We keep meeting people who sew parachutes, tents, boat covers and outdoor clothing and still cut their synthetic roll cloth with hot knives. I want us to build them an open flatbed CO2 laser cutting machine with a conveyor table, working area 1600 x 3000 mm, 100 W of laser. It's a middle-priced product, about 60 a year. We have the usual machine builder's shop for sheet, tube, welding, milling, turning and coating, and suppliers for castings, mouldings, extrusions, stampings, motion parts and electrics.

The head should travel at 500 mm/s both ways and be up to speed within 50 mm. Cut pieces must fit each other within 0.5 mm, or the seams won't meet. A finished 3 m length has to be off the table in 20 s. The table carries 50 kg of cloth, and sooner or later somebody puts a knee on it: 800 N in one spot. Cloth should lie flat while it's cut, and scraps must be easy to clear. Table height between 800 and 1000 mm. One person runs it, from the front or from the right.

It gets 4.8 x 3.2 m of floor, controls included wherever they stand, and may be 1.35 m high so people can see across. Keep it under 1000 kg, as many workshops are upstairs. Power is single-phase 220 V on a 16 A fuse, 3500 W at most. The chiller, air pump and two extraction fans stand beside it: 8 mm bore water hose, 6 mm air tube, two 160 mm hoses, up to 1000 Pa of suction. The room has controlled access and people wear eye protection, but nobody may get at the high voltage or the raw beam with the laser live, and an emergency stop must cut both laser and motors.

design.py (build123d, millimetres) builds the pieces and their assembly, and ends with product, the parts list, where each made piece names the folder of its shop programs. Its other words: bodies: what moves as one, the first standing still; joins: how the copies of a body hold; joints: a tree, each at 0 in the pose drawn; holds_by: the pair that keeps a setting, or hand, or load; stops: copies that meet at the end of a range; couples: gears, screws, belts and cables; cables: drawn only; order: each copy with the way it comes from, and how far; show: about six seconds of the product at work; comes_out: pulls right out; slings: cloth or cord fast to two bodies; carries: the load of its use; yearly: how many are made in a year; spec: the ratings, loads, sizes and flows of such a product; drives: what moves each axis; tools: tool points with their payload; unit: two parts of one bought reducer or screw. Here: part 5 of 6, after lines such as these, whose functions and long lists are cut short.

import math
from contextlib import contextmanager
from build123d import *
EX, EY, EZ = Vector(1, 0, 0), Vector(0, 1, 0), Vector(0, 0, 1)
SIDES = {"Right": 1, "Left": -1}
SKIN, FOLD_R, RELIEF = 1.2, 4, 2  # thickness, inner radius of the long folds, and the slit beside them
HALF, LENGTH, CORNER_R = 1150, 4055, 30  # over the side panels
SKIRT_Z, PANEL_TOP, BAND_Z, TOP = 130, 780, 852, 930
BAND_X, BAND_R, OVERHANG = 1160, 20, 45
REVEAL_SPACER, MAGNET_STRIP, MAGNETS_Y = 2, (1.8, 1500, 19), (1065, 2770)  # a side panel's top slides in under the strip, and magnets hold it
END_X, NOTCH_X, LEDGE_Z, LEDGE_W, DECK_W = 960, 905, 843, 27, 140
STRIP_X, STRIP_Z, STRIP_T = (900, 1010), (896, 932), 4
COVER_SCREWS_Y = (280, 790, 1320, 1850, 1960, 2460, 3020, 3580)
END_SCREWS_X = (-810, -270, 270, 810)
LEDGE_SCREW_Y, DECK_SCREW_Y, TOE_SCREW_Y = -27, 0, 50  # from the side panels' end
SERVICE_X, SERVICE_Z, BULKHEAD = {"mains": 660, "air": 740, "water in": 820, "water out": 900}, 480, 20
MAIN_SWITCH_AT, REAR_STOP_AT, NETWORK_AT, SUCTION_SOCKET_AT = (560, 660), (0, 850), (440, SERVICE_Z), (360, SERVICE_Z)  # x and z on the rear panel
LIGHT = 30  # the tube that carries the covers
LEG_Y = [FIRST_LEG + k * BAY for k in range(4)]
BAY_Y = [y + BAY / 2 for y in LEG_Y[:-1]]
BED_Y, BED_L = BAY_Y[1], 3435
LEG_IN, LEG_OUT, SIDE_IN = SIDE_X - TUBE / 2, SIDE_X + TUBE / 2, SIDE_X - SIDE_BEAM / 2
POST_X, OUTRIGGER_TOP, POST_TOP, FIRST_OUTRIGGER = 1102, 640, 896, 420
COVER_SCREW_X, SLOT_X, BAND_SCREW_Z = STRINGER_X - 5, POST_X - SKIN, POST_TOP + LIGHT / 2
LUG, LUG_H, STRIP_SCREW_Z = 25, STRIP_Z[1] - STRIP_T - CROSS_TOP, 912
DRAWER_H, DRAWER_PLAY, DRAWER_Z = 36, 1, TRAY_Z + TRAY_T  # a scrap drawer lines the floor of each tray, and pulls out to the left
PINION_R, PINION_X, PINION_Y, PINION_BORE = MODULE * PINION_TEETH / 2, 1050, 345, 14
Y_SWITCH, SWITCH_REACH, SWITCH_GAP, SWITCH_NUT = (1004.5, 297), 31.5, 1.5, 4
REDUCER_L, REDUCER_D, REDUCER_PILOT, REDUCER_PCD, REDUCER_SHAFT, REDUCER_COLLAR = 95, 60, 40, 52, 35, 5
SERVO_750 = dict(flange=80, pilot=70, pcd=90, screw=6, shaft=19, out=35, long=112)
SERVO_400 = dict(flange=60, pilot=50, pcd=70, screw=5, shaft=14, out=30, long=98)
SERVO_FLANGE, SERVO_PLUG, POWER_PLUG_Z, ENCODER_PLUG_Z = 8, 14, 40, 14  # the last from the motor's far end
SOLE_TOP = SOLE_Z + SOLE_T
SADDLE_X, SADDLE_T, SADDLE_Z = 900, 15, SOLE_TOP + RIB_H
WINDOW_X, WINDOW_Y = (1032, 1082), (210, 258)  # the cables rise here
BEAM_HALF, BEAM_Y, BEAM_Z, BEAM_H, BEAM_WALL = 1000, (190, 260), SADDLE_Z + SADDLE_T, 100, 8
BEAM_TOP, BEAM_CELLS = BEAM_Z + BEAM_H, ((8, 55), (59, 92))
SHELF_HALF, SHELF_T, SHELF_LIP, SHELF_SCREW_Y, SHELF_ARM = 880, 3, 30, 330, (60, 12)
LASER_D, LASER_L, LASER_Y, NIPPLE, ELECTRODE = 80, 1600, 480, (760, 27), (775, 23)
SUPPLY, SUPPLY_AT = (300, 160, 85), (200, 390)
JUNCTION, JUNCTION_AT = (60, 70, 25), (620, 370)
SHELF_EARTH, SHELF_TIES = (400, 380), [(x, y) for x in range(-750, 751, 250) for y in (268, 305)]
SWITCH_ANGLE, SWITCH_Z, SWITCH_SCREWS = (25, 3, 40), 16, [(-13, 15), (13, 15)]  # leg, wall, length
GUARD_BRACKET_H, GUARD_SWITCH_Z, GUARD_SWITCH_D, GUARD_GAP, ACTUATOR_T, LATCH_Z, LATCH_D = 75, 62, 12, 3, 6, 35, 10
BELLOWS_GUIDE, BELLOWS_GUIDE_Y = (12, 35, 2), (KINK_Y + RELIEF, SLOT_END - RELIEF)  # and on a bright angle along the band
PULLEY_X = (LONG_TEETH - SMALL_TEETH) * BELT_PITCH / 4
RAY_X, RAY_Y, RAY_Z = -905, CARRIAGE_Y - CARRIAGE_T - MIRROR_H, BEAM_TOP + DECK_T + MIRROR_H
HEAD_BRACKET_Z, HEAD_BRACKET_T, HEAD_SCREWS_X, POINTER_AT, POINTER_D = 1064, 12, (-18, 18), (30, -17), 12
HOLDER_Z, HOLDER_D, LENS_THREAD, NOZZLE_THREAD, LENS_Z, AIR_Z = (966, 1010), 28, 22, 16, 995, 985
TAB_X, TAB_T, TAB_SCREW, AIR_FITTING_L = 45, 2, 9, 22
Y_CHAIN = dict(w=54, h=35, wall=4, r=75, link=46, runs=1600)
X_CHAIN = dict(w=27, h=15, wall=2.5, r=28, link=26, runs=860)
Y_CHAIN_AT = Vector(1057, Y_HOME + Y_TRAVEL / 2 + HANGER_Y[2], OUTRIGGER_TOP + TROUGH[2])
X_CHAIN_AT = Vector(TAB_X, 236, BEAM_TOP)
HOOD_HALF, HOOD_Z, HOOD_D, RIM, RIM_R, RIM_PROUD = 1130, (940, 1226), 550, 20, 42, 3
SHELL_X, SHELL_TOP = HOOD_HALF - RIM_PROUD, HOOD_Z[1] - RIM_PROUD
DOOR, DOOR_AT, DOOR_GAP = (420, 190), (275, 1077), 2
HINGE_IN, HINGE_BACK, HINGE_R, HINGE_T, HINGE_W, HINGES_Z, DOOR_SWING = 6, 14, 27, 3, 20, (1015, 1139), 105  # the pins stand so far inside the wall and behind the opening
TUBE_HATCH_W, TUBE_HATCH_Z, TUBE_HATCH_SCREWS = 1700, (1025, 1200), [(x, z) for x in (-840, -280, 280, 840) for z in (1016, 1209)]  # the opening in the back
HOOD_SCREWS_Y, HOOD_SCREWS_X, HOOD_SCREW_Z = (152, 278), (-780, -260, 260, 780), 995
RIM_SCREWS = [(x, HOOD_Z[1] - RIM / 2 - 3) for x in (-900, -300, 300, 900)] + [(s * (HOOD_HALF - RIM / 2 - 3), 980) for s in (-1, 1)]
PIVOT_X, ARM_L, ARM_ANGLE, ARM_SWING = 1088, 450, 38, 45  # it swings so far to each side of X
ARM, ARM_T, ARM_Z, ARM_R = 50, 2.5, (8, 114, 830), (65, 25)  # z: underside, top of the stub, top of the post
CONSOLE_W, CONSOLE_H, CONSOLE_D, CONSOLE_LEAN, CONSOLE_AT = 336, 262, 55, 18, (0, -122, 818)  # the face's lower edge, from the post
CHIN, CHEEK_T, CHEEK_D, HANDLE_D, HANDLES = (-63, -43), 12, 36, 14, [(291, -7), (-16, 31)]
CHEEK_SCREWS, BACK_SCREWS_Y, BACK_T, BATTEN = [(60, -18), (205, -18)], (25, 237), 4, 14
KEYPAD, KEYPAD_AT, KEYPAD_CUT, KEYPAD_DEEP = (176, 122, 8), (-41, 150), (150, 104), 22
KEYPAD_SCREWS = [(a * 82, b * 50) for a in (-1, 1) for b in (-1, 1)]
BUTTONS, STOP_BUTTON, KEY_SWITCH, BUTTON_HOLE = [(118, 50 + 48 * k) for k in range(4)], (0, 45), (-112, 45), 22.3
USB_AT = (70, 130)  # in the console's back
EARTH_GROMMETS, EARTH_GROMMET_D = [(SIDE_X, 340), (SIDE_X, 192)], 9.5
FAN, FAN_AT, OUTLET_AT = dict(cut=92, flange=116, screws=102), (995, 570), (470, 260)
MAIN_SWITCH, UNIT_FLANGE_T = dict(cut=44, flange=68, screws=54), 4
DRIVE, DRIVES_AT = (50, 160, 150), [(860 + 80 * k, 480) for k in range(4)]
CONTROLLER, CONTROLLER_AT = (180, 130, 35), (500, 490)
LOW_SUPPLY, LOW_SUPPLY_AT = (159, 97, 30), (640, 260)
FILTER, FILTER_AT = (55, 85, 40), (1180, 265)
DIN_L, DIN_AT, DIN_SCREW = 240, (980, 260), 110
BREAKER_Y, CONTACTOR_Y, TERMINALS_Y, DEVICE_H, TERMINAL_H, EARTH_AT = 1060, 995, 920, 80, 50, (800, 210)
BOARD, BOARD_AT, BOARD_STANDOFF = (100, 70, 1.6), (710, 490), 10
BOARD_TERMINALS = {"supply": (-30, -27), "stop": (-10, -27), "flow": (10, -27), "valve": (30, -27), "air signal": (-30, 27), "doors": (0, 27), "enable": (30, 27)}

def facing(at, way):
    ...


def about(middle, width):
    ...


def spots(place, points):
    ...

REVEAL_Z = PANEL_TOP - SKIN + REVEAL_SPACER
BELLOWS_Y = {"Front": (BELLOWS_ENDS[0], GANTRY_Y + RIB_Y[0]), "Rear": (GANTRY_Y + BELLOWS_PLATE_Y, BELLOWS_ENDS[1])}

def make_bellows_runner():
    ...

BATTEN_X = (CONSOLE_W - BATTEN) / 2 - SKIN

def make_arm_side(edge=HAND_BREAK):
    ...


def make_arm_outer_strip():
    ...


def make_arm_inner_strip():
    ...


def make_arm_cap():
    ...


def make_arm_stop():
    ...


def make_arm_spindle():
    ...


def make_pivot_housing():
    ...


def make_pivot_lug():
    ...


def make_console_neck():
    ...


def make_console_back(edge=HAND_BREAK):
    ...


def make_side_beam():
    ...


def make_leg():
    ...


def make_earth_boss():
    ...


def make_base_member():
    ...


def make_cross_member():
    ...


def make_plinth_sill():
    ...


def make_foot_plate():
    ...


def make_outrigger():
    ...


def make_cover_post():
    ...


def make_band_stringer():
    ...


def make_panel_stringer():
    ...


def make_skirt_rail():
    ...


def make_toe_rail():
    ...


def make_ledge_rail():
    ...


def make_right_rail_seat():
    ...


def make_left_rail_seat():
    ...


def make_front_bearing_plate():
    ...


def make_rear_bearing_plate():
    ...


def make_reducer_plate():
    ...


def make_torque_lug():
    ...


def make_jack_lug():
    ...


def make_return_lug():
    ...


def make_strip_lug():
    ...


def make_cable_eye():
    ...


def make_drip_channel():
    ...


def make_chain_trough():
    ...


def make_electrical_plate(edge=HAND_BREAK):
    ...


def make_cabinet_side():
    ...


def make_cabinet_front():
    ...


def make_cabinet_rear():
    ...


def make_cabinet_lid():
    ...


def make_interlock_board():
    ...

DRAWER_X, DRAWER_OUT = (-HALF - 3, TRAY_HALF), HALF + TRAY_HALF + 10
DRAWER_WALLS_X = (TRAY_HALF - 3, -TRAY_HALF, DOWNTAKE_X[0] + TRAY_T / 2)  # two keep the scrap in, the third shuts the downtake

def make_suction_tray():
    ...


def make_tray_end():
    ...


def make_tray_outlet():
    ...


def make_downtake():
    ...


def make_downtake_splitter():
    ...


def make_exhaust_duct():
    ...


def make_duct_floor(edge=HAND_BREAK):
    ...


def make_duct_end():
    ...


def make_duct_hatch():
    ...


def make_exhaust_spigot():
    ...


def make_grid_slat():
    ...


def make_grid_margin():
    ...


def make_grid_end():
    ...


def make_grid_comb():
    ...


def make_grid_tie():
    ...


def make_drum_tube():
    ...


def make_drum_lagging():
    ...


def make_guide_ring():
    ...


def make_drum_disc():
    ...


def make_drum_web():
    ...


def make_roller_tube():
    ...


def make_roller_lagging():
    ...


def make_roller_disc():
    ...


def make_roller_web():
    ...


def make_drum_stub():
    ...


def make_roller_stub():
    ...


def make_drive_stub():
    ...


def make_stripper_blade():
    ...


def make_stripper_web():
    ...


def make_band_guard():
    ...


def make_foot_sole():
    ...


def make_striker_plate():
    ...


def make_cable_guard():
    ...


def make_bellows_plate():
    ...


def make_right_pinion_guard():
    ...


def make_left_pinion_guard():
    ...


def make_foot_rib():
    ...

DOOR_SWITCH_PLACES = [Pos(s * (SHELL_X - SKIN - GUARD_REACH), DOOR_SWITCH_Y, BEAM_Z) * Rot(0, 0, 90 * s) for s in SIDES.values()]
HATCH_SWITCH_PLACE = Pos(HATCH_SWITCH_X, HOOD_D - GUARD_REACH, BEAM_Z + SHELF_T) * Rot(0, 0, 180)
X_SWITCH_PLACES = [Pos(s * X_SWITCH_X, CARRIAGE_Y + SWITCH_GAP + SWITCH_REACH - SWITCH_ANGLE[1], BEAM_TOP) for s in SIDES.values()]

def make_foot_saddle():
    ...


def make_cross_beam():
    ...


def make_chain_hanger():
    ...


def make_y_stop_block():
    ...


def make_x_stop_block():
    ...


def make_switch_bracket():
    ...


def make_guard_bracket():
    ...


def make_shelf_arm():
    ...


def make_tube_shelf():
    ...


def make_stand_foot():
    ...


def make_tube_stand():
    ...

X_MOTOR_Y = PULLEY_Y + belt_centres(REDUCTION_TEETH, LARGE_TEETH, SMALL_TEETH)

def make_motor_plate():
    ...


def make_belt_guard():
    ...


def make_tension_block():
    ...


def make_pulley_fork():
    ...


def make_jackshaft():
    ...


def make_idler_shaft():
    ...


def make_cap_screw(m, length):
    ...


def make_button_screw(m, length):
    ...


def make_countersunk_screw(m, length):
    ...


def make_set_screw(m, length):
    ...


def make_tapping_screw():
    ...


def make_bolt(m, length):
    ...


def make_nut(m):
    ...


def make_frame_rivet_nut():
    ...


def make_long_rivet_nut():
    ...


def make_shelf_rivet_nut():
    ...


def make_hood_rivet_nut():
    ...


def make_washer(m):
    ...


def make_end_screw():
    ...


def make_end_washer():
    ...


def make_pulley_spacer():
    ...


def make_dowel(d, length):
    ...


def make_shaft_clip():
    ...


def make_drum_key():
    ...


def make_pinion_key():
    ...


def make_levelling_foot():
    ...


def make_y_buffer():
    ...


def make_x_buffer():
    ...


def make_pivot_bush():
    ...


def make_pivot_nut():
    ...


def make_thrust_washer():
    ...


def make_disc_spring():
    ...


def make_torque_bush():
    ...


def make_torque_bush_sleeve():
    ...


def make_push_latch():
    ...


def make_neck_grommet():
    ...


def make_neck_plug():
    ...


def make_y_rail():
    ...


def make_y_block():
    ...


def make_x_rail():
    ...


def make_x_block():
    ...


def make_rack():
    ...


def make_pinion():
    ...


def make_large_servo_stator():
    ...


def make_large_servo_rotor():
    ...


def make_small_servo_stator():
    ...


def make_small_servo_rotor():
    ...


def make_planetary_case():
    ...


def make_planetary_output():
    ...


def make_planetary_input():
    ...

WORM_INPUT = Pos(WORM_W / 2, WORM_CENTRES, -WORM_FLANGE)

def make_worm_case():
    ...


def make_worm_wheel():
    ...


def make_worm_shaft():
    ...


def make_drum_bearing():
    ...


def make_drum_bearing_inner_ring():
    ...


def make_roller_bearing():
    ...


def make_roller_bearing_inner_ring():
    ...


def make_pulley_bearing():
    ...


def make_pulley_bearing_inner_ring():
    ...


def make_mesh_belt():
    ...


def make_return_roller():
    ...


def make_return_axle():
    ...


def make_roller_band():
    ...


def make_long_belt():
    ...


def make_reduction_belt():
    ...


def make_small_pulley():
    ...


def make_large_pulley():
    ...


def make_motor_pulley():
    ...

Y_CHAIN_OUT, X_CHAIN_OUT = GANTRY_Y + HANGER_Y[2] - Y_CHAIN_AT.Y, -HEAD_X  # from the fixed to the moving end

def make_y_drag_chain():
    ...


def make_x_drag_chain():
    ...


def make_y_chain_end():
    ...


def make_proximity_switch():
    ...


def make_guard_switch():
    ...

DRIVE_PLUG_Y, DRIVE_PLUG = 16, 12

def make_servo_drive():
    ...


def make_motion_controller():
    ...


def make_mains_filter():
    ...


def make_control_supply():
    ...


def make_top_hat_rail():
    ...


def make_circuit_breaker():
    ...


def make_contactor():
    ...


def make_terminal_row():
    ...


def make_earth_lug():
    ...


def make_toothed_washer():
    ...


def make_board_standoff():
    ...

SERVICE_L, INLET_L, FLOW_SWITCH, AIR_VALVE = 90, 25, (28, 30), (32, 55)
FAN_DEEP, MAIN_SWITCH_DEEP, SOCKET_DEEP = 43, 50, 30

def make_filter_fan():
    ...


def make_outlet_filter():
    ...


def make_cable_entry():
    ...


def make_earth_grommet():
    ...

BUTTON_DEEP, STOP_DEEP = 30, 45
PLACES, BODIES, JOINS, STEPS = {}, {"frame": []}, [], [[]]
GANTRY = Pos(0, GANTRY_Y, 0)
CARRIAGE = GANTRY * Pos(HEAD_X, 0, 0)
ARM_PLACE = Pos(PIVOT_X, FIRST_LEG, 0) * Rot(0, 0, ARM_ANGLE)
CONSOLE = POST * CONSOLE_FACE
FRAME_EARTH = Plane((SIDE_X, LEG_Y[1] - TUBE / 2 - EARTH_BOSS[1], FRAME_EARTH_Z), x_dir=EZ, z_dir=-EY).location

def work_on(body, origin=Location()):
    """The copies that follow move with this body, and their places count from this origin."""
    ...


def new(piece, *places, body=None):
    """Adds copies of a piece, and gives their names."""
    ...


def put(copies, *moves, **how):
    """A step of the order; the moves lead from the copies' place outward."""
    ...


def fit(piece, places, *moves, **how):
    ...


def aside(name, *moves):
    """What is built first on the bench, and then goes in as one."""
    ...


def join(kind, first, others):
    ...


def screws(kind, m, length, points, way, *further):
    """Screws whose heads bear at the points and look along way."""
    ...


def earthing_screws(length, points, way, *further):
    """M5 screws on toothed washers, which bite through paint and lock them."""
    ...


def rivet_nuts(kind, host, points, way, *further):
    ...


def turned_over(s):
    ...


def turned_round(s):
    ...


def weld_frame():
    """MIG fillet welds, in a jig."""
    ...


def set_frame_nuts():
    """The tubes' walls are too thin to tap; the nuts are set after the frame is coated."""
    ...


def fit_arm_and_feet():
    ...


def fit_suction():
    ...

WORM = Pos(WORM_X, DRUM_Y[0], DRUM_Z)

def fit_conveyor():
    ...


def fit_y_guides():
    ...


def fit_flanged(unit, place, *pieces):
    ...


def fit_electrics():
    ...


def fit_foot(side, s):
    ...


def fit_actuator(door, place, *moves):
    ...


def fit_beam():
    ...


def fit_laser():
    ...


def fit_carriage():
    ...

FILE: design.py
def fit_services():
    for piece, service, way in (("Mains inlet", "mains", EY), ("Air valve", "air", -EY), ("Water inlet", "water in", -EY), ("Flow switch", "water out", -EY)):
        middle = Plane((-SERVICE_X[service], SKIN / 2 - OVERHANG, SERVICE_Z), x_dir=EX, z_dir=way).location
        fit(piece, middle * Pos(0, 0, -SKIN / 2), way * -45)
        fit("Bulkhead nut", middle * Pos(0, 0, SKIN / 2), way * 45)
    switch, stop, network, suction = [Plane((-x, -OVERHANG, z), x_dir=EX, z_dir=-EY).location for x, z in (MAIN_SWITCH_AT, REAR_STOP_AT, NETWORK_AT, SUCTION_SOCKET_AT)]
    fit_flanged(MAIN_SWITCH, switch, "Main switch", "Main switch knob")
    put(new("Stop button", stop) + new("Stop button head", stop), -EY * 60)
    fit("Network socket", network, -EY * 60)
    fit("Suction socket", suction, -EY * 60)
    fit("Control nut", [place * facing(-EZ * SKIN, -EZ) for place in (stop, network, suction)], EY * 60)


def fit_end_panels():
    work_on("frame")
    fit("Scraper lip", Location(), -EY * 60)
    for end, origin, ledge in (("Front", Location(), (LEDGE_SCREW_Y, LEDGE_Z)), ("Rear", Pos(0, LENGTH, 0) * Rot(0, 0, 180), (DECK_SCREW_Y, TOP))):
        work_on("frame", origin)
        with aside(f"{end.lower()} end", -EY * 200):
            join("weld", fit(f"{end} end panel", Location()), fit("End cheek", [Pos(s * (END_X - SKIN / 2), 0, 0) for s in SIDES.values()], EY * 150))
            if end == "Rear":
                fit_services()
        screws("Button screw", 5, 12, [(x, *ledge) for x in END_SCREWS_X], EZ)
        earthing_screws(12, [(x, TOE_SCREW_Y, SKIRT_Z) for x in END_SCREWS_X], -EZ)


def fit_side_covers(side, s):
    work_on("frame")
    fit("Reveal spacer", [Pos(s * COVER_SCREW_X, y, PANEL_TOP - SKIN) for y in COVER_SCREWS_Y], EZ * 10)
    fit(f"{side} front reveal", Location(), EZ * 10, EX * s * 45, -EY * 2000)
    fit(f"{side} rear reveal", Location(), EX * s * 200)
    screws("Button screw", 5, 16, [(s * COVER_SCREW_X, y, REVEAL_Z + SKIN) for y in COVER_SCREWS_Y], EZ)
    with aside(f"{side.lower()} rear band", EZ * 28, EX * s * 300):
        band, tail = fit(f"{side} rear band", Location()), fit("Tail plate", Pos(0, 0, TOP - SKIN / 2) * turned_over(s), EZ * 30)
        join("weld", tail, band + fit("Tail cheek", Pos(s * (NOTCH_X + SKIN / 2), 0, 0), -EZ * 100))
    fit(f"{side} bellows guide", Pos(s * SLOT_X, 0, POST_TOP) * Rot(0, 0, 90 * s), -EY * 4000)
    with aside(f"{side.lower()} front band", EZ * 150):  # TIG corner welds, ground flush
        band, nose = fit(f"{side} front band", Location()), fit(f"{side} nose plate", Location(), EZ * 30)
        join("weld", nose, band + fit("Nose cheek", Pos(s * (NOTCH_X + SKIN / 2), 0, 0), -EZ * 100))
    screws("Button screw", 5, 12, [(s * (SLOT_X - BELLOWS_GUIDE[2]), y, BAND_SCREW_Z) for y in COVER_SCREWS_Y], EX * -s)
    fit("Edge strip", Pos(0, BED_Y, 0) * Rot(0, 0, -90 * s), EX * -s * 120, EZ * 5, -EY * 4000)
    screws("Button screw", 5, 12, [(s * (STRIP_X[0] - STRIP_T), y, STRIP_SCREW_Z) for y in LEG_Y], EX * -s)


def fit_bellows():
    """Each is laid in closed and drawn out; its ends have self-adhesive hook-and-loop pads, so that it lifts out for greasing."""
    for k, s in enumerate(SIDES.values(), 1):
        ends = ((f"Bellows runner-{2 * k - 1}", f"Foot sole-{k}"), (f"Bellows runner-{2 * k}", f"Bellows plate-{k}"))
        for (end, y), pads in zip(BELLOWS_Y.items(), ends):
            join("glue", fit(f"{end} bellows", Pos(0, sum(y) / 2, 0) * turned_round(s), in_place="threaded"), pads)


def fit_side_panels():
    """They go on last but for the drawers, and each comes off by its own four screws."""
    work_on("frame")
    for k, (side, s) in enumerate(SIDES.items(), 1):
        magnets = fit("Magnetic strip", [Pos(s * (HALF - SKIN - MAGNET_STRIP[0] / 2), y, PANEL_TOP - SKIN - LIGHT / 2) for y in MAGNETS_Y], EX * s * 45, -EY * 3700)
        join("glue", [f"Panel stringer-{k}"], magnets)
        join("magnet", magnets[:1], fit(f"{side} front panel", Location(), EX * s * 45, -EY * 2000))
        join("magnet", magnets[1:], fit(f"{side} rear panel", Location(), EX * s * 200))
        earthing_screws(12, [(s * COVER_SCREW_X, y, SKIRT_Z) for y in COVER_SCREWS_Y], -EZ)


def fit_drawers():
    for k, y in enumerate(BAY_Y, 1):
        work_on(f"drawer {k}", Pos(0, y, DRAWER_Z))
        with aside(f"drawer {k}", -EX * DRAWER_OUT):
            pan = fit("Scrap drawer", Location())
            join("weld", pan, fit("Drawer wall", [Pos(x, 0, 0) for x in DRAWER_WALLS_X], EZ * 50) + fit("Drawer front", Pos(DRAWER_X[0], 0, 0), -EX * 30))


HINGE_X, HINGE_Y = SHELL_X - SKIN - HINGE_IN, DOOR_AT[0] + DOOR[0] / 2 + DOOR_GAP + HINGE_BACK


def fit_door(side, s, shell, switch):
    """A flush door on two hidden hinges; a push on it lets its latch go."""
    body, arms = f"{side.lower()} door", []
    for z in HINGES_Z:
        pin = Pos(s * HINGE_X, HINGE_Y, z) * turned_over(s)
        leaf, arm = put(new("Door hinge", pin) + new("Door hinge arm", pin, body=body), EX * -s * 60, -EZ * 250)
        join("weld", shell, [leaf])
        arms.append(arm)
    work_on(body, GANTRY)
    door = fit("Hood door", Pos(s * (SHELL_X - SKIN / 2), *DOOR_AT), EX * s * 60)
    join("weld", door, arms)
    fit_actuator(door, switch, -EZ * 250)
    work_on("gantry", GANTRY)


def fit_hood():
    work_on("gantry", GANTRY)
    with aside("hood", EZ * 300):
        front, shell, back = fit("Hood front", Pos(0, RIM, 0)), fit("Hood shell", Location(), EZ * 300), fit("Hood back", Pos(0, HOOD_D - SKIN, 0), EY * 30)
        join("weld", shell, front + back)  # TIG corner welds, ground flush
        for (side, s), switch in zip(SIDES.items(), DOOR_SWITCH_PLACES):
            fit_door(side, s, shell, switch)
        rivet_nuts("Hood", back[0], [(x, HOOD_D, z) for x, z in TUBE_HATCH_SCREWS], EY)
        fit("Hood rim", Location(), -EY * 30)
        screws("Button screw", 4, 10, [(x, RIM + SKIN, z) for x, z in RIM_SCREWS], EY)
        join("glue", front, fit("Hood trim", Pos(0, RIM, 0), -EY * 30))  # an elastic glue
    earthing_screws(12, [(x, HOOD_D, HOOD_SCREW_Z) for x in HOOD_SCREWS_X], EY)
    with aside("tube hatch", EY * 30, EZ * 300):
        fit_actuator(fit("Tube hatch", Pos(0, HOOD_D, 0)), HATCH_SWITCH_PLACE)
    earthing_screws(10, [(x, HOOD_D + SKIN, z) for x, z in TUBE_HATCH_SCREWS], EY)
    for s in SIDES.values():
        screws("Button screw", 5, 10, [(s * SHELL_X, y, SADDLE_Z + SADDLE_T / 2) for y in HOOD_SCREWS_Y], EX * s)


def fit_console():
    work_on("console arm", CONSOLE)
    fit("USB socket", facing((*USB_AT, -CONSOLE_D - BACK_T), -EZ), -EZ * 50)
    fit("Control nut", Pos(*USB_AT, -CONSOLE_D), EZ * 50)
    with aside("console", EZ * 80):
        case = fit("Console case", Location())
        for s in SIDES.values():
            side = fit("Console side", Pos(s * (CONSOLE_W - SKIN) / 2, 0, 0), -EZ * 70)
            join("weld", side, case + fit("Console batten", Pos(s * BATTEN_X, 0, -CONSOLE_D), -EZ * 30))
            fit("Console cheek", Pos(s * (CONSOLE_W + CHEEK_T) / 2, 0, 0), EX * s * 30)
            screws("Button screw", 5, 10, [(s * (CONSOLE_W / 2 - SKIN), y, z) for y, z in CHEEK_SCREWS], EX * -s, EX * -s * 20, -EZ * 80)
        fit("Console handle", [facing((0, y, z), EX) for y, z in HANDLES], EZ * 60)
        for s in SIDES.values():
            screws("Button screw", 5, 20, [(s * (CONSOLE_W / 2 + CHEEK_T), y, z) for y, z in HANDLES], EX * s)
        keypad, *overlays = put([new(piece, Pos(*KEYPAD_AT))[0] for piece in ("Keypad", "Keypad screen", "Keypad keys")], EZ * 40)
        join("glue", [keypad], overlays)
        screws("Button screw", 3, 6, spots(Pos(*KEYPAD_AT, -SKIN), KEYPAD_SCREWS), -EZ)
        fit("Push button", [Pos(*at) for at in BUTTONS], EZ * 50)
        put(new("Stop button", Pos(*STOP_BUTTON)) + new("Stop button head", Pos(*STOP_BUTTON)), EZ * 60)
        put(new("Key switch", Pos(*KEY_SWITCH)) + new("Switch key", Pos(*KEY_SWITCH)), EZ * 60)
        fit("Control nut", [facing((*at, -SKIN), -EZ) for at in (*BUTTONS, STOP_BUTTON, KEY_SWITCH)], -EZ * 60)
    screws("Button screw", 5, 12, [(s * BATTEN_X, y, -CONSOLE_D - BACK_T) for s in SIDES.values() for y in BACK_SCREWS_Y], -EZ)


weld_frame()
set_frame_nuts()
fit_arm_and_feet()
fit_suction()
fit_electrics()
fit_conveyor()
fit_y_guides()
for side, s in SIDES.items():
    fit_foot(side.lower(), s)
fit_beam()
fit_laser()
FOCUS_STOP, FOCUS_LOCK = fit_carriage()
fit_end_panels()
for side, s in SIDES.items():
    fit_side_covers(side, s)
fit_bellows()
fit_hood()
fit_console()
fit_side_panels()
fit_drawers()


def copies(piece, shape):
    return [place * shape for place in PLACES[piece]]


# Cables and hoses. A way is a list of corners; a fourth number is a corner's radius
# Each hose end has a clip, the eyes have edging, and leads are tied at the slots and chain ends; these are not drawn

CABLES, BEND_RADIUS = [], 4  # in diameters
MOTOR_LEAD, ENCODER_LEAD, CONTROL_LEAD, SIGNAL_LEAD, SWITCH_LEAD = (6.5, "orange"), (5, "black"), (5, "grey"), (4, "grey"), (3, "black")
MAINS_CORD, MAINS_LINK, MAINS_LEAD, EARTH_CORE = (11, "black"), (8, "black"), (7, "black"), (4, "green-yellow")
WATER_HOSE, AIR_HOSE = (10, "white"), (6, "blue")


def way_on(body, *corners, origin=None):
    origin = origin or {"frame": Location(), "gantry": GANTRY, "carriage": CARRIAGE, "lens tube": CARRIAGE, "console arm": CONSOLE}[body]
    return [(body, (origin * Pos(*corner[:3])).position, corner[3:]) for corner in corners]


def cable(kind, way):
    """A cable through the points at which each of its bends begins and ends."""
    d, colour = kind
    runs = [(b[1] - a[1]).normalized() for a, b in zip(way, way[1:])]
    points = [(*way[0][:2], runs[0])]
    for (body, corner, radius), before, after in zip(way[1:], runs, runs[1:]):
        reach = (radius[0] if radius else BEND_RADIUS * d) * math.tan(math.radians(before.get_angle(after)) / 2)
        for point, run in ((corner - before * reach, before), (corner + after * reach, after)):
            if (point - points[-1][1]).length > 0.5:
                points.append((body, point, run))
    points.append((*way[-1][:2], runs[-1]))
    CABLES.append({"d": d, "finish": f"{colour} rubber", "through": [[body, list(point), list(run)] for body, point, run in points]})


def round_y_chain(x, layer, *rise):
    """One lane of the Y chain's outer (1), middle (0) or inner (-1) layer, and up through the gantry's foot."""
    r, middle = Y_CHAIN["r"] + layer * Y_LAYER, Y_CHAIN_AT.Z + Y_CHAIN["h"] / 2 + Y_CHAIN["r"]
    far, riser = Y_CHAIN_AT.Y + (Y_CHAIN["runs"] + Y_CHAIN_OUT) / 2 + r, RISER_Y[layer]
    return way_on("frame", (x, far, middle - r, r), (x, far, middle + r, r)) + way_on("gantry", (x, riser, middle + r), (x, riser, *rise))


def round_x_chain(y, x):
    """One lane of the X chain, and on to a corner x beside the head."""
    r = X_CHAIN["r"] + X_CHAIN["h"] / 2 + BEAM_TOP - X_LANE_Z[0]
    far = X_CHAIN_AT.X - (X_CHAIN["runs"] + X_CHAIN_OUT) / 2 - r
    return way_on("gantry", (far, y, X_LANE_Z[0], r), (far, y, X_LANE_Z[1], r)) + way_on("carriage", (x, y, X_LANE_Z[1]))


def bridge(x, start, level, end):
    """A lead on the electrical plate: up or down from one terminal to a level, along it, and into the other terminal."""
    return way_on("frame", (x, *start), (x, start[0], level), (x, end[0], level), (x, *end))


Y_LAYER = 6.5
OUTER_Z, INNER_Z = about(Y_CHAIN_AT.Z + Y_CHAIN["h"] / 2, 2 * Y_LAYER)
MIDDLE_Z, RISER_Y = (OUTER_Z + INNER_Z) / 2, {layer: sum(WINDOW_Y) / 2 + 7 * layer for layer in (-1, 0, 1)}

X_LANE_Z = about(BEAM_TOP + X_CHAIN["h"] / 2 + X_CHAIN["r"], 2 * X_CHAIN["r"] - 2)
SHELF_Z, BEAM_END, REAR_Y = BEAM_Z + SHELF_T, BEAM_HALF + 5, LENGTH + OVERHANG - SKIN
DRIVE_LOW, DRIVE_TOP = about(DRIVES_AT[0][1], DRIVE[1] + 2 * DRIVE_PLUG)
CONTROL_LOW, CONTROL_TOP = about(CONTROLLER_AT[1], CONTROLLER[1])
DEVICE_LOW, DEVICE_TOP = about(DIN_AT[1], DEVICE_H)
ROW_LOW, ROW_TOP = about(DIN_AT[1], TERMINAL_H)
FILTER_LOW, FILTER_TOP = about(FILTER_AT[1], FILTER[1])
PLUGS_Y, LOW_SUPPLY_Y = [y + DRIVE_PLUG_Y for y, _ in DRIVES_AT], LOW_SUPPLY_AT[0] + LOW_SUPPLY[0] / 2
PAD_X, PADS = LEG_IN + BOARD_STANDOFF + BOARD[2] + 2, {name: (BOARD_AT[0] + u, BOARD_AT[1] + v) for name, (u, v) in BOARD_TERMINALS.items()}


def wire_mains():
    x, eye = SERVICE_X["mains"], (1034, SERVICE_Z - 12)
    (load, line), y, z = about(MAIN_SWITCH_AT[0], 24), REAR_Y + SKIN - MAIN_SWITCH_DEEP, MAIN_SWITCH_AT[1]
    cable(MAINS_CORD, way_on("frame", (x, REAR_Y + SKIN - INLET_L, SERVICE_Z), (x, 4000, SERVICE_Z), (line, 4000, z), (line, y, z)))
    cable(MAINS_CORD, way_on("frame", (load, y, z), (load, 3970, z), (x, 3860, eye[1]), (eye[0], 3695, eye[1]), (eye[0], 1240, eye[1]),
                             (eye[0], 1240, 350), (965, 1160, 350), (965, BREAKER_Y, 350), (965, BREAKER_Y, DEVICE_TOP)))
    cable(MAINS_LINK, bridge(960, (BREAKER_Y, DEVICE_LOW), 185, (FILTER_AT[0], FILTER_LOW)))
    cable(MAINS_LINK, bridge(948, (FILTER_AT[0], FILTER_TOP), 365, (CONTACTOR_Y + 12, DEVICE_TOP)))
    cable(MAINS_LINK, bridge(965, (CONTACTOR_Y + 12, DEVICE_LOW), 185, (TERMINALS_Y, ROW_LOW)))
    (x, y, top), (_, out, low) = spots(FRAME_EARTH, [(18, 0, 3), (-18, 0, 4)])
    (_, upper), (_, lower) = EARTH_GROMMETS
    cable(EARTH_CORE, way_on("frame", (965, BREAKER_Y + 7.5, DEVICE_TOP), (965, BREAKER_Y + 7.5, 320), (x + 5, 1120, 335), (x, 1240, upper), (x, y, upper), (x, y, top)))
    cable(EARTH_CORE, way_on("frame", (x, out, low), (x, out, lower), (x, 1255, lower), (943, 1210, lower), (943, 860, lower), (LEG_IN + 3, 835, EARTH_AT[1]), (LEG_IN + 3, EARTH_AT[0] + 18, EARTH_AT[1])))
    cable(MAINS_LEAD, bridge(945, (CONTACTOR_Y - 17, DEVICE_TOP), 350, (760, 290)) + way_on("frame", (945, LOW_SUPPLY_Y, 290)))
    for terminal, y in zip((-32, 0, 16, 32), PLUGS_Y):
        cable(MAINS_LEAD, way_on("frame", (978, TERMINALS_Y + terminal, ROW_TOP), (978, TERMINALS_Y + terminal, 315), (1010, y, 358), (1010, y, DRIVE_LOW)))


def wire_controls():
    cable(SIGNAL_LEAD, way_on("frame", (953, LOW_SUPPLY_Y, 265), (953, 790, 265), (953, 790, 365), (PAD_X, PADS["supply"][0], 365), (PAD_X, *PADS["supply"])))
    cable(SIGNAL_LEAD, way_on("frame", (953, LOW_SUPPLY_Y, 245)) + bridge(953, (845, 245), 200, (CONTACTOR_Y - 17, DEVICE_LOW)))
    cable(SIGNAL_LEAD, way_on("frame", (PAD_X, LOW_SUPPLY_Y, 232)) + bridge(PAD_X, (750, 232), 197, (CONTROLLER_AT[0], CONTROL_LOW)))
    cable(SIGNAL_LEAD, bridge(PAD_X, (CONTACTOR_Y - 6, DEVICE_TOP), 375, PADS["stop"]))
    cable(SIGNAL_LEAD, bridge(PAD_X, PADS["air signal"], 590, (580, CONTROL_TOP)))
    cable(SWITCH_LEAD, way_on("frame", (955, 1270, FAN_AT[1] - FAN["cut"] / 2), (955, 1270, 174), (955, 800, 174), (942, 770, 226), (942, LOW_SUPPLY_Y, 226)))
    for k, y in enumerate(PLUGS_Y):
        level, terminal = 358 - 8 * k, 575 - 15 * k
        cable(CONTROL_LEAD, way_on("frame", (1055, y, DRIVE_LOW), (1055, y, level), (1055, terminal, level), (PAD_X, terminal, level), (PAD_X, terminal, CONTROL_LOW)))
    for service, (_, high), lane, level, pad in (("water out", FLOW_SWITCH, 1036, 382, "flow"), ("air", AIR_VALVE, 1029, 389, "valve")):
        x, y, z, down = SERVICE_X[service], REAR_Y - 37, SERVICE_Z + 15, 1605 - level
        cable(SIGNAL_LEAD, way_on("frame", (x, y, SERVICE_Z + high), (x, y, SERVICE_Z + high + 25), (lane, 3700, z), (lane, down, z), (lane, down, level),
                                  (PAD_X, 1150, level), (PAD_X, PADS[pad][0], level), (PAD_X, *PADS[pad])))
    (x, z), level = REAR_STOP_AT, SERVICE_Z + 2
    cable(SIGNAL_LEAD, way_on("frame", (x, REAR_Y + SKIN - STOP_DEEP, z), (x, 4030, z), (x, 4030, level), (x, 3690, level), (1025, 3690, level), (1025, 1185, level),
                              (1025, 1185, 328), (979, 1130, 318), (979, CONTACTOR_Y + 17, 318), (979, CONTACTOR_Y + 17, DEVICE_TOP)))
    (x, z), terminal = NETWORK_AT, PAD_X + 6
    cable(CONTROL_LEAD, way_on("frame", (x, REAR_Y + SKIN - SOCKET_DEEP, z), (x, 3720, level + 25), (1043, 3720, level + 25), (1043, 3650, level + 12), (1043, 1200, level + 12),
                               (1043, 1200, 620), (terminal, 1150, 620), (terminal, 560, 620), (terminal, 560, CONTROL_TOP)))
    (x, z), lane, top = SUCTION_SOCKET_AT, 1050, 628
    cable(SIGNAL_LEAD, way_on("frame", (x, REAR_Y + SKIN - SOCKET_DEEP, z), (x, 3705, level + 35), (lane, 3705, level + 35), (lane, 3650, level + 12), (lane, 1200, level + 12),
                              (lane, 1200, top), (terminal, 1150, top), (terminal, 545, top), (terminal, 545, CONTROL_TOP)))


def wire_console():
    def through_arm(y, level, lane, rise, outside=0):
        floor, r, down, up = ARM_Z[0] + ARM / 2 - outside, sum(ARM_R) / 2 + outside, -outside, ARM_L + outside
        return (way_on("frame", (1066, y, level)) + way_on("frame", (down, lane, level), origin=ARM_PLACE)
                + way_on("console arm", (down, lane, floor, r), (up, lane, floor, r), (up, lane, rise), origin=ARM_PLACE))

    def from_controller(y, level, *lane):
        return way_on("frame", (PAD_X, y, CONTROL_LOW), (PAD_X, y, level)) + through_arm(y, level, *lane)

    contacts = 4 - BUTTON_DEEP
    cable(CONTROL_LEAD, from_controller(440, 330, 6, 880) + way_on("console arm", (-6, 104, -KEYPAD_DEEP)))
    cable(CONTROL_LEAD, from_controller(460, 345, 0, 870) + way_on("console arm", (16, 76, -38), (BUTTONS[0][0] - 10, BUTTONS[0][1], contacts)))
    cable(SIGNAL_LEAD, from_controller(420, 373, 0, 880, 6) + way_on("console arm", (20, 98, -40), (USB_AT[0] - 10, USB_AT[1], -35)))
    cable(CONTROL_LEAD, bridge(976, (CONTACTOR_Y - 6, DEVICE_LOW), 172, (480, 360)) + through_arm(480, 360, -6, 858) + way_on("console arm", (0, STOP_BUTTON[1] + 5, -STOP_DEEP)))
    cable(SWITCH_LEAD, way_on("console arm", (STOP_BUTTON[0] - 10, STOP_BUTTON[1], 4 - STOP_DEEP), (KEY_SWITCH[0] + 10, KEY_SWITCH[1], 4 - STOP_DEEP)))
    (key_x, key_y), (start_x, start_y) = KEY_SWITCH, BUTTONS[0]
    cable(SWITCH_LEAD, way_on("console arm", (key_x, key_y - 10, contacts), (key_x, 15, contacts), (start_x, 15, contacts), (start_x, start_y - 10, contacts)))
    for (x, low), (_, high) in zip(BUTTONS, BUTTONS[1:]):
        cable(SWITCH_LEAD, way_on("console arm", (x, low + 10, contacts), (x, high - 10, contacts)))


def wire_motors():
    def from_drive(k, x, level=OUTER_Z):
        return way_on("frame", (x, PLUGS_Y[k], DRIVE_TOP), (x, PLUGS_Y[k], level))

    encoder = SERVO_750["long"] - ENCODER_PLUG_Z
    _, y, z = (WORM * WORM_INPUT).position
    cable(MOTOR_LEAD, from_drive(0, 1070, 600) + way_on("frame", (1070, y + 60, 600), (1070, y + 60, z - POWER_PLUG_Z), (1070, y + 10, z - POWER_PLUG_Z)))
    cable(ENCODER_LEAD, from_drive(0, 1063, 598) + way_on("frame", (1063, y + 75, 598), (1063, y + 30, z - encoder), (1063, y + 8, z - encoder)))
    face, power, encoder = PINION_Y - SERVO_750["flange"] / 2 - SERVO_PLUG, SOLE_TOP + REDUCER_L + POWER_PLUG_Z, SOLE_TOP + REDUCER_L + encoder
    cable(MOTOR_LEAD, from_drive(3, 1069.5) + round_y_chain(1069.5, 1, power) + way_on("gantry", (PINION_X + 5, face, power)))
    cable(ENCODER_LEAD, from_drive(3, 1075.5) + round_y_chain(1075.5, 1, encoder) + way_on("gantry", (PINION_X + 4, face, encoder)))
    cable(MOTOR_LEAD, from_drive(1, 1041.5) + round_y_chain(1041.5, 1, 1120) + way_on(
        "gantry", (880, RISER_Y[1], 1120), (820, 275, 1095), (720, 275, SHELF_Z + 4), (-SHELF_HALF, 275, SHELF_Z + 4), (-960, face + 7, power), (-PINION_X + 10, face + 7, power)))
    cable(ENCODER_LEAD, from_drive(1, 1047.5) + round_y_chain(1047.5, 1, 1129) + way_on(
        "gantry", (890, RISER_Y[1], 1129), (820, 284, 1108), (720, 284, SHELF_Z + 3), (-SHELF_HALF, 284, SHELF_Z + 3), (-985, 312, 995), (-985, 312, encoder), (-PINION_X + 8, face + 7, encoder)))
    face = X_MOTOR_Y + SERVO_400["flange"] / 2 + SERVO_PLUG
    for kind, lane, rise, y, z in ((MOTOR_LEAD, 1053.5, 1140, 400, BEAM_TOP - POWER_PLUG_Z), (ENCODER_LEAD, 1059.5, 1150, 420, BEAM_TOP - SERVO_400["long"] + ENCODER_PLUG_Z)):
        cable(kind, from_drive(2, lane) + round_y_chain(lane, 1, rise) + way_on("gantry", (PULLEY_X, RISER_Y[1], rise), (PULLEY_X, y, rise), (PULLEY_X, y, z), (PULLEY_X, face, z)))


def wire_switches():
    side, lid, tail = JUNCTION_AT[0] + JUNCTION[0] / 2, SHELF_Z + JUNCTION[2], [(0, SWITCH_ANGLE[1] + SWITCH_NUT, SWITCH_Z)]
    cable(SIGNAL_LEAD, way_on("frame", (PAD_X, 510, CONTROL_TOP), (PAD_X, 510, OUTER_Z), (1064, 510, OUTER_Z)) + round_y_chain(1064, 1, 1160)
          + way_on("gantry", (900, RISER_Y[1], 1160), (800, 350, 1160), (700, 350, 990), (side, 350, 990)))
    x, y, z = spots(X_SWITCH_PLACES[0], tail)[0]
    cable(SWITCH_LEAD, way_on("gantry", (x, y, z), (x, 268, z), (x, 380, 990), (side, 380, 990)))
    cable(SWITCH_LEAD, way_on("gantry", (-x, y, z), (-x, 265, z), (-x, 265, SHELF_Z + 2), (560, 265, SHELF_Z + 2), (560, 265, 1030), (625, 350, 1030), (625, 350, lid)))
    (x, y), z = Y_SWITCH, BEAM_Z + 16
    right, left = [way_on("gantry", (s * x, y, SOLE_TOP + SWITCH_NUT), (s * x, y, 924, 9), (s * 1030, y, 924), (s * 1030, y, z)) for s in SIDES.values()]
    cable(SWITCH_LEAD, right + way_on("gantry", (BEAM_END, y, z), (BEAM_END, 440, z), (900, 440, z), (800, 395, z), (side, 395, z)))
    cable(SWITCH_LEAD, left + way_on("gantry", (-BEAM_END, 269, z), (540, 269, z), (540, 269, 1038), (600, 390, 1038), (600, 390, lid)))
    lane, x, y = X_CHAIN_AT.Y + 5, POINTER_AT[0], RAY_Y + POINTER_AT[1]
    cable(SWITCH_LEAD, way_on("gantry", (600, 345, lid), (600, 345, X_LANE_Z[0]), (540, lane, X_LANE_Z[0])) + round_x_chain(lane, 120)
          + way_on("carriage", (120, y, X_LANE_Z[1]), (70, y, 1092), (x, y, 1092), (x, y, HEAD_BRACKET_Z + HEAD_BRACKET_T)))


def wire_interlock():
    def from_board(pad, lane, rise):
        y, z = PADS[pad]
        return way_on("frame", (PAD_X, y, z), (PAD_X, y, MIDDLE_Z), (lane, y, MIDDLE_Z)) + round_y_chain(lane, 0, rise)

    (x, y, z), (u, v, w) = [spots(place, [(0, SWITCH_ANGLE[1] + SWITCH_NUT, GUARD_SWITCH_Z)])[0] for place in (DOOR_SWITCH_PLACES[0], HATCH_SWITCH_PLACE)]
    cable(SWITCH_LEAD, from_board("doors", 1055, z) + way_on("gantry", (1022, RISER_Y[0], z), (1022, y + 2, z), (x, y + 2, z)))
    cable(SWITCH_LEAD, way_on("gantry", (x, y - 2, z), (BEAM_END, y - 2, z), (BEAM_END, 450, z), (u + 2, 450, w), (u + 2, v, w)))
    cable(SWITCH_LEAD, way_on("gantry", (u - 2, v, w), (u - 2, 475, w), (560, 475, w), (560, 535, SHELF_Z + 2), (-SHELF_HALF, 535, SHELF_Z + 2), (-BEAM_END, 450, z), (-BEAM_END, y, z), (-x, y, z)))
    z = SHELF_Z + 32
    cable(SWITCH_LEAD, from_board("enable", 1041.5, z) + way_on("gantry", (BEAM_END, RISER_Y[0], z), (BEAM_END, 440, z), (900, 440, z), (800, 420, z), (SUPPLY_AT[0] + SUPPLY[0] / 2, 420, z)))


def wire_laser():
    """The supply's two leads come down behind the beam, clear of the carriage, and are tied to the shelf."""
    (cold, hot), z = about(SUPPLY_AT[0], SUPPLY[0]), SHELF_Z + 32
    cable(CONTROL_LEAD, way_on("frame", (PAD_X, 530, CONTROL_TOP), (PAD_X, 530, INNER_Z), (1041, 530, INNER_Z)) + round_y_chain(1041, -1, 1170)
          + way_on("gantry", (925, RISER_Y[-1], 1170), (815, 306, 1170), (815, 306, SHELF_Z + 3), (470, 306, SHELF_Z + 3), (400, 330, z), (hot, 330, z)))
    y = TERMINALS_Y - 16
    cable(MAINS_LEAD, way_on("frame", (962, y, ROW_TOP), (962, y, 680), (1047.5, y, 680), (1047.5, 1000, INNER_Z)) + round_y_chain(1047.5, -1, 1178)
          + way_on("gantry", (925, RISER_Y[-1], 1178), (800, 314, 1178), (800, 314, SHELF_Z + 4), (480, 314, SHELF_Z + 4), (410, 355, z), (hot, 355, z)))
    x, y = SHELF_EARTH
    cable(EARTH_CORE, way_on("gantry", (hot, y, SHELF_Z + 4), (x - 18, y, SHELF_Z + 4)))
    for kind, start, s in (((6, "red"), hot, 1), ((4, "black"), cold, -1)):
        x = s * ELECTRODE[0]
        cable(kind, way_on("gantry", (start, 410, z + 30), (x, 410, z + 30), (x, 410, RAY_Z), (x, LASER_Y - ELECTRODE[1], RAY_Z)))


def lay_hoses():
    def from_bulkhead(service, bend, lane, turn, rise):
        """It turns up behind the second leg, well short of the cabinet, and comes down into the trough."""
        x, z = SERVICE_X[service], SERVICE_Z
        corners = [(x, REAR_Y - SERVICE_L, z), (x, bend + 190, z), (lane, bend, z), (lane, 1800, z), (turn, 1600, z), (turn, 1600, 700), (lane, 1800, 700), (lane, 1950, INNER_Z)]
        return way_on("frame", *corners) + round_y_chain(lane, -1, rise, 35)

    x, (low, high) = NIPPLE[0], about(RAY_Z, 2 * NIPPLE[1])  # the water enters below and leaves above, so that no air stays in the tube
    cable(WATER_HOSE, from_bulkhead("water in", 3710, 1063, 1115, 1197) + way_on("gantry", (900, RISER_Y[-1], 1197), (860, LASER_Y, 1197), (860, LASER_Y, low), (x, LASER_Y, low)))
    cable(WATER_HOSE, from_bulkhead("water out", 3725, 1073.5, 1127, 1209) + way_on(
        "gantry", (860, RISER_Y[-1], 1209), (770, 297, 1209), (770, 297, 1080), (660, 297, SHELF_Z + 6), (-700, 297, SHELF_Z + 6), (-830, 390, high), (-830, LASER_Y, high), (-x, LASER_Y, high)))
    lane = X_CHAIN_AT.Y - 5
    cable(AIR_HOSE, from_bulkhead("air", 3700, 1054.5, 1100, 1186) + way_on("gantry", (925, RISER_Y[-1], 1186), (845, 270, 1186), (740, 270, X_LANE_Z[0]), (600, lane, X_LANE_Z[0]))
          + round_x_chain(lane, 110) + way_on("carriage", (110, 60, X_LANE_Z[1])) + way_on("lens tube", (110, RAY_Y, AIR_Z), (HOLDER_D / 2 + AIR_FITTING_L, RAY_Y, AIR_Z)))


wire_mains()
wire_controls()
wire_console()
wire_motors()
wire_switches()
wire_interlock()
wire_laser()
lay_hoses()


if __name__ == "__main__":
    assembly = Compound(children=[
        *copies("Base member", make_base_member()),  # Base member
        *copies("Leg", make_leg()),  # Leg
        *copies("Foot plate", make_foot_plate()),  # Foot plate
        *copies("Plinth sill", make_plinth_sill()),  # Plinth sill
        *copies("Side beam", make_side_beam()),  # Side beam
        *copies("Right rail seat", make_right_rail_seat()),  # Right rail seat
        *copies("Outrigger", make_outrigger()),  # Outrigger
        *copies("Cover post", make_cover_post()),  # Cover post
        *copies("Chain trough", make_chain_trough()),  # Chain trough
        *copies("Drip channel", make_drip_channel()),  # Drip channel
        *copies("Earth boss", make_earth_boss()),  # Earth boss
        *copies("Cable eye", make_cable_eye()),  # Cable eye
        *copies("Pivot housing", make_pivot_housing()),  # Pivot housing
        *copies("Pivot lug", make_pivot_lug()),  # Pivot lug
        *copies("Arm stop", make_arm_stop()),  # Arm stop
        *copies("Torque lug", make_torque_lug()),  # Torque lug
        *copies("Return lug", make_return_lug()),  # Return lug
        *copies("Band stringer", make_band_stringer()),  # Band stringer
        *copies("Panel stringer", make_panel_stringer()),  # Panel stringer
        *copies("Skirt rail", make_skirt_rail()),  # Skirt rail
        *copies("Left rail seat", make_left_rail_seat()),  # Left rail seat
        *copies("Cross member", make_cross_member()),  # Cross member
        *copies("Strip lug", make_strip_lug()),  # Strip lug
        *copies("Toe rail", make_toe_rail()),  # Toe rail
        *copies("Front bearing plate", make_front_bearing_plate()),  # Front bearing plate
        *copies("Ledge rail", make_ledge_rail()),  # Ledge rail
        *copies("Rear bearing plate", make_rear_bearing_plate()),  # Rear bearing plate
        *copies("Jack lug", make_jack_lug()),  # Jack lug
        *copies("Frame rivet nut", make_frame_rivet_nut()),  # Frame rivet nut
        *copies("Long rivet nut", make_long_rivet_nut()),  # Long rivet nut
        *copies("Pivot bush", make_pivot_bush()),  # Pivot bush
        *copies("Arm side", make_arm_side()),  # Arm side
        *copies("Arm outer strip", make_arm_outer_strip()),  # Arm outer strip
        *copies("Arm inner strip", make_arm_inner_strip()),  # Arm inner strip
        *copies("Arm cap", make_arm_cap()),  # Arm cap
        *copies("Console neck", make_console_neck()),  # Console neck
        *copies("Arm spindle", make_arm_spindle()),  # Arm spindle
        *copies("Console back", make_console_back()),  # Console back
        *copies("Neck grommet", make_neck_grommet()),  # Neck grommet
        *copies("Neck plug", make_neck_plug()),  # Neck plug
        *copies("Thrust washer", make_thrust_washer()),  # Thrust washer
        *copies("Disc spring", make_disc_spring()),  # Disc spring
        *copies("Pivot nut", make_pivot_nut()),  # Pivot nut
        *copies("Levelling foot", make_levelling_foot()),  # Levelling foot
        *copies("Nut M16", make_nut(16)),  # Nut M16
        *copies("Duct floor", make_duct_floor()),  # Duct floor
        *copies("Exhaust duct", make_exhaust_duct()),  # Exhaust duct
        *copies("Duct end", make_duct_end()),  # Duct end
        *copies("Exhaust spigot", make_exhaust_spigot()),  # Exhaust spigot
        *copies("Duct hatch", make_duct_hatch()),  # Duct hatch
        *copies("Tapping screw", make_tapping_screw()),  # Tapping screw
        *copies("Button screw M5x12", make_button_screw(5, 12)),  # Button screw M5x12
        *copies("Suction tray", make_suction_tray()),  # Suction tray
        *copies("Tray outlet", make_tray_outlet()),  # Tray outlet
        *copies("Tray end", make_tray_end()),  # Tray end
        *copies("Downtake splitter", make_downtake_splitter()),  # Downtake splitter
        *copies("Downtake", make_downtake()),  # Downtake
        *copies("Grid tie", make_grid_tie()),  # Grid tie
        *copies("Grid comb", make_grid_comb()),  # Grid comb
        *copies("Grid slat", make_grid_slat()),  # Grid slat
        *copies("Grid margin", make_grid_margin()),  # Grid margin
        *copies("Grid end", make_grid_end()),  # Grid end
        *copies("Button screw M5x16", make_button_screw(5, 16)),  # Button screw M5x16
        *copies("Electrical plate", make_electrical_plate()),  # Electrical plate
        *copies("Top hat rail", make_top_hat_rail()),  # Top hat rail
        *copies("Button screw M4x6", make_button_screw(4, 6)),  # Button screw M4x6
        *copies("Terminal row", make_terminal_row()),  # Terminal row
        *copies("Contactor", make_contactor()),  # Contactor
        *copies("Circuit breaker", make_circuit_breaker()),  # Circuit breaker
        *copies("Motion controller", make_motion_controller()),  # Motion controller
        *copies("Button screw M4x8", make_button_screw(4, 8)),  # Button screw M4x8
        *copies("Mains filter", make_mains_filter()),  # Mains filter
        *copies("Servo drive", make_servo_drive()),  # Servo drive
        *copies("Control supply", make_control_supply()),  # Control supply
        *copies("Button screw M3x6", make_button_screw(3, 6)),  # Button screw M3x6
        *copies("Board standoff", make_board_standoff()),  # Board standoff
        *copies("Interlock board", make_interlock_board()),  # Interlock board
        *copies("Earth lug", make_earth_lug()),  # Earth lug
        *copies("Toothed washer", make_toothed_washer()),  # Toothed washer
        *copies("Button screw M5x8", make_button_screw(5, 8)),  # Button screw M5x8
        *copies("Cabinet side", make_cabinet_side()),  # Cabinet side
        *copies("Cabinet front", make_cabinet_front()),  # Cabinet front
        *copies("Cabinet rear", make_cabinet_rear()),  # Cabinet rear
        *copies("Hood rivet nut", make_hood_rivet_nut()),  # Hood rivet nut
        *copies("Cable entry", make_cable_entry()),  # Cable entry
        *copies("Earth grommet", make_earth_grommet()),  # Earth grommet
        *copies("Filter fan", make_filter_fan()),  # Filter fan
        *copies("Cap screw M5x16", make_cap_screw(5, 16)),  # Cap screw M5x16
        *copies("Cabinet lid", make_cabinet_lid()),  # Cabinet lid
        *copies("Outlet filter", make_outlet_filter()),  # Outlet filter
        *copies("Button screw M5x10", make_button_screw(5, 10)),  # Button screw M5x10
        *copies("Bolt M10x35", make_bolt(10, 35)),  # Bolt M10x35
        *copies("Roller tube", make_roller_tube()),  # Roller tube
        *copies("Roller stub", make_roller_stub()),  # Roller stub
        *copies("Roller disc", make_roller_disc()),  # Roller disc
        *copies("Roller web", make_roller_web()),  # Roller web
        *copies("Roller lagging", make_roller_lagging()),  # Roller lagging
        *copies("Roller bearing", make_roller_bearing()),  # Roller bearing
        *copies("Roller bearing inner ring", make_roller_bearing_inner_ring()),  # Roller bearing inner ring
        *copies("Washer M10", make_washer(10)),  # Washer M10
        *copies("Nut M10", make_nut(10)),  # Nut M10
        *copies("Set screw M6x5", make_set_screw(6, 5)),  # Set screw M6x5
        *copies("Bolt M14x45", make_bolt(14, 45)),  # Bolt M14x45
        *copies("Drum tube", make_drum_tube()),  # Drum tube
        *copies("Guide ring", make_guide_ring()),  # Guide ring
        *copies("Drive stub", make_drive_stub()),  # Drive stub
        *copies("Drum disc", make_drum_disc()),  # Drum disc
        *copies("Drum web", make_drum_web()),  # Drum web
        *copies("Drum stub", make_drum_stub()),  # Drum stub
        *copies("Drum lagging", make_drum_lagging()),  # Drum lagging
        *copies("Drum bearing", make_drum_bearing()),  # Drum bearing
        *copies("Drum bearing inner ring", make_drum_bearing_inner_ring()),  # Drum bearing inner ring
        *copies("Washer M14", make_washer(14)),  # Washer M14
        *copies("Nut M14", make_nut(14)),  # Nut M14
        *copies("Bolt M10x90", make_bolt(10, 90)),  # Bolt M10x90
        *copies("Return axle", make_return_axle()),  # Return axle
        *copies("Return roller", make_return_roller()),  # Return roller
        *copies("Cap screw M8x18", make_cap_screw(8, 18)),  # Cap screw M8x18
        *copies("Stripper web", make_stripper_web()),  # Stripper web
        *copies("Stripper blade", make_stripper_blade()),  # Stripper blade
        *copies("Band guard", make_band_guard()),  # Band guard
        *copies("Washer M4", make_washer(4)),  # Washer M4
        *copies("Cap screw M4x18", make_cap_screw(4, 18)),  # Cap screw M4x18
        *copies("Nut M4", make_nut(4)),  # Nut M4
        *copies("Torque bush", make_torque_bush()),  # Torque bush
        *copies("Torque bush sleeve", make_torque_bush_sleeve()),  # Torque bush sleeve
        *copies("Drum key", make_drum_key()),  # Drum key
        *copies("Worm shaft", make_worm_shaft()),  # Worm shaft
        *copies("Worm case", make_worm_case()),  # Worm case
        *copies("Worm wheel", make_worm_wheel()),  # Worm wheel
        *copies("Reducer plate", make_reducer_plate()),  # Reducer plate
        *copies("End washer", make_end_washer()),  # End washer
        *copies("End screw", make_end_screw()),  # End screw
        *copies("Cap screw M8x25", make_cap_screw(8, 25)),  # Cap screw M8x25
        *copies("Large servo stator", make_large_servo_stator()),  # Large servo stator
        *copies("Large servo rotor", make_large_servo_rotor()),  # Large servo rotor
        *copies("Cap screw M6x20", make_cap_screw(6, 20)),  # Cap screw M6x20
        *copies("Mesh belt", make_mesh_belt()),  # Mesh belt
        *copies("Roller band", make_roller_band()),  # Roller band
        *copies("Y rail", make_y_rail()),  # Y rail
        *copies("Cap screw M5x20", make_cap_screw(5, 20)),  # Cap screw M5x20
        *copies("Y block", make_y_block()),  # Y block
        *copies("Y stop block", make_y_stop_block()),  # Y stop block
        *copies("Y buffer", make_y_buffer()),  # Y buffer
        *copies("Cap screw M6x55", make_cap_screw(6, 55)),  # Cap screw M6x55
        *copies("Rack", make_rack()),  # Rack
        *copies("Cap screw M5x25", make_cap_screw(5, 25)),  # Cap screw M5x25
        *copies("Bellows runner", make_bellows_runner()),  # Bellows runner
        *copies("Countersunk screw M5x30", make_countersunk_screw(5, 30)),  # Countersunk screw M5x30
        *copies("Cap screw M8x10", make_cap_screw(8, 10)),  # Cap screw M8x10
        *copies("Y drag chain", make_y_drag_chain()),  # Y drag chain
        *copies("Button screw M4x10", make_button_screw(4, 10)),  # Button screw M4x10
        *copies("Foot sole", make_foot_sole()),  # Foot sole
        *copies("Striker plate", make_striker_plate()),  # Striker plate
        *copies("Button screw M4x12", make_button_screw(4, 12)),  # Button screw M4x12
        *copies("Cable guard", make_cable_guard()),  # Cable guard
        *copies("Foot rib", make_foot_rib()),  # Foot rib
        *copies("Dowel 6x16", make_dowel(6, 16)),  # Dowel 6x16
        *copies("Planetary input", make_planetary_input()),  # Planetary input
        *copies("Planetary case", make_planetary_case()),  # Planetary case
        *copies("Planetary output", make_planetary_output()),  # Planetary output
        *copies("Pinion key", make_pinion_key()),  # Pinion key
        *copies("Pinion", make_pinion()),  # Pinion
        *copies("Set screw M4x4", make_set_screw(4, 4)),  # Set screw M4x4
        *copies("Right pinion guard", make_right_pinion_guard()),  # Right pinion guard
        *copies("Chain hanger", make_chain_hanger()),  # Chain hanger
        *copies("Y chain end", make_y_chain_end()),  # Y chain end
        *copies("Bellows plate", make_bellows_plate()),  # Bellows plate
        *copies("Cap screw M5x12", make_cap_screw(5, 12)),  # Cap screw M5x12
        *copies("Proximity switch", make_proximity_switch()),  # Proximity switch
        *copies("Left pinion guard", make_left_pinion_guard()),  # Left pinion guard
        *copies("Cross beam", make_cross_beam()),  # Cross beam
        *copies("Foot saddle", make_foot_saddle()),  # Foot saddle
        *copies("Shelf arm", make_shelf_arm()),  # Shelf arm
        *copies("Tube shelf", make_tube_shelf()),  # Tube shelf
        *copies("Shelf rivet nut", make_shelf_rivet_nut()),  # Shelf rivet nut
        *copies("Stand foot", make_stand_foot()),  # Stand foot
        *copies("Washer M6", make_washer(6)),  # Washer M6
        *copies("Tube stand", make_tube_stand()),  # Tube stand
        *copies("X rail", make_x_rail()),  # X rail
        *copies("X block", make_x_block()),  # X block
        *copies("X stop block", make_x_stop_block()),  # X stop block
        *copies("X buffer", make_x_buffer()),  # X buffer
        *copies("Cap screw M5x50", make_cap_screw(5, 50)),  # Cap screw M5x50
        *copies("Pulley fork", make_pulley_fork()),  # Pulley fork
        *copies("Pulley bearing", make_pulley_bearing()),  # Pulley bearing
        *copies("Pulley bearing inner ring", make_pulley_bearing_inner_ring()),  # Pulley bearing inner ring
        *copies("Small pulley", make_small_pulley()),  # Small pulley
        *copies("Jackshaft", make_jackshaft()),  # Jackshaft
        *copies("Pulley spacer", make_pulley_spacer()),  # Pulley spacer
        *copies("Large pulley", make_large_pulley()),  # Large pulley
        *copies("Cap screw M6x40", make_cap_screw(6, 40)),  # Cap screw M6x40
        *copies("Idler shaft", make_idler_shaft()),  # Idler shaft
        *copies("Shaft clip", make_shaft_clip()),  # Shaft clip
        *copies("Long belt", make_long_belt()),  # Long belt
        *copies("Tension block", make_tension_block()),  # Tension block
        *copies("Set screw M6x30", make_set_screw(6, 30)),  # Set screw M6x30
        *copies("Cap screw M5x30", make_cap_screw(5, 30)),  # Cap screw M5x30
        *copies("Motor plate", make_motor_plate()),  # Motor plate
        *copies("Small servo stator", make_small_servo_stator()),  # Small servo stator
        *copies("Small servo rotor", make_small_servo_rotor()),  # Small servo rotor
        *copies("Motor pulley", make_motor_pulley()),  # Motor pulley
        *copies("Button screw M5x18", make_button_screw(5, 18)),  # Button screw M5x18
        *copies("Reduction belt", make_reduction_belt()),  # Reduction belt
        *copies("Belt guard", make_belt_guard()),  # Belt guard
        *copies("Cap screw M6x25", make_cap_screw(6, 25)),  # Cap screw M6x25
        *copies("Switch bracket", make_switch_bracket()),  # Switch bracket
        *copies("Guard bracket", make_guard_bracket()),  # Guard bracket
        *copies("Guard switch", make_guard_switch()),  # Guard switch
        *copies("Push latch", make_push_latch()),  # Push latch
        *copies("X drag chain", make_x_drag_chain()),  # X drag chain
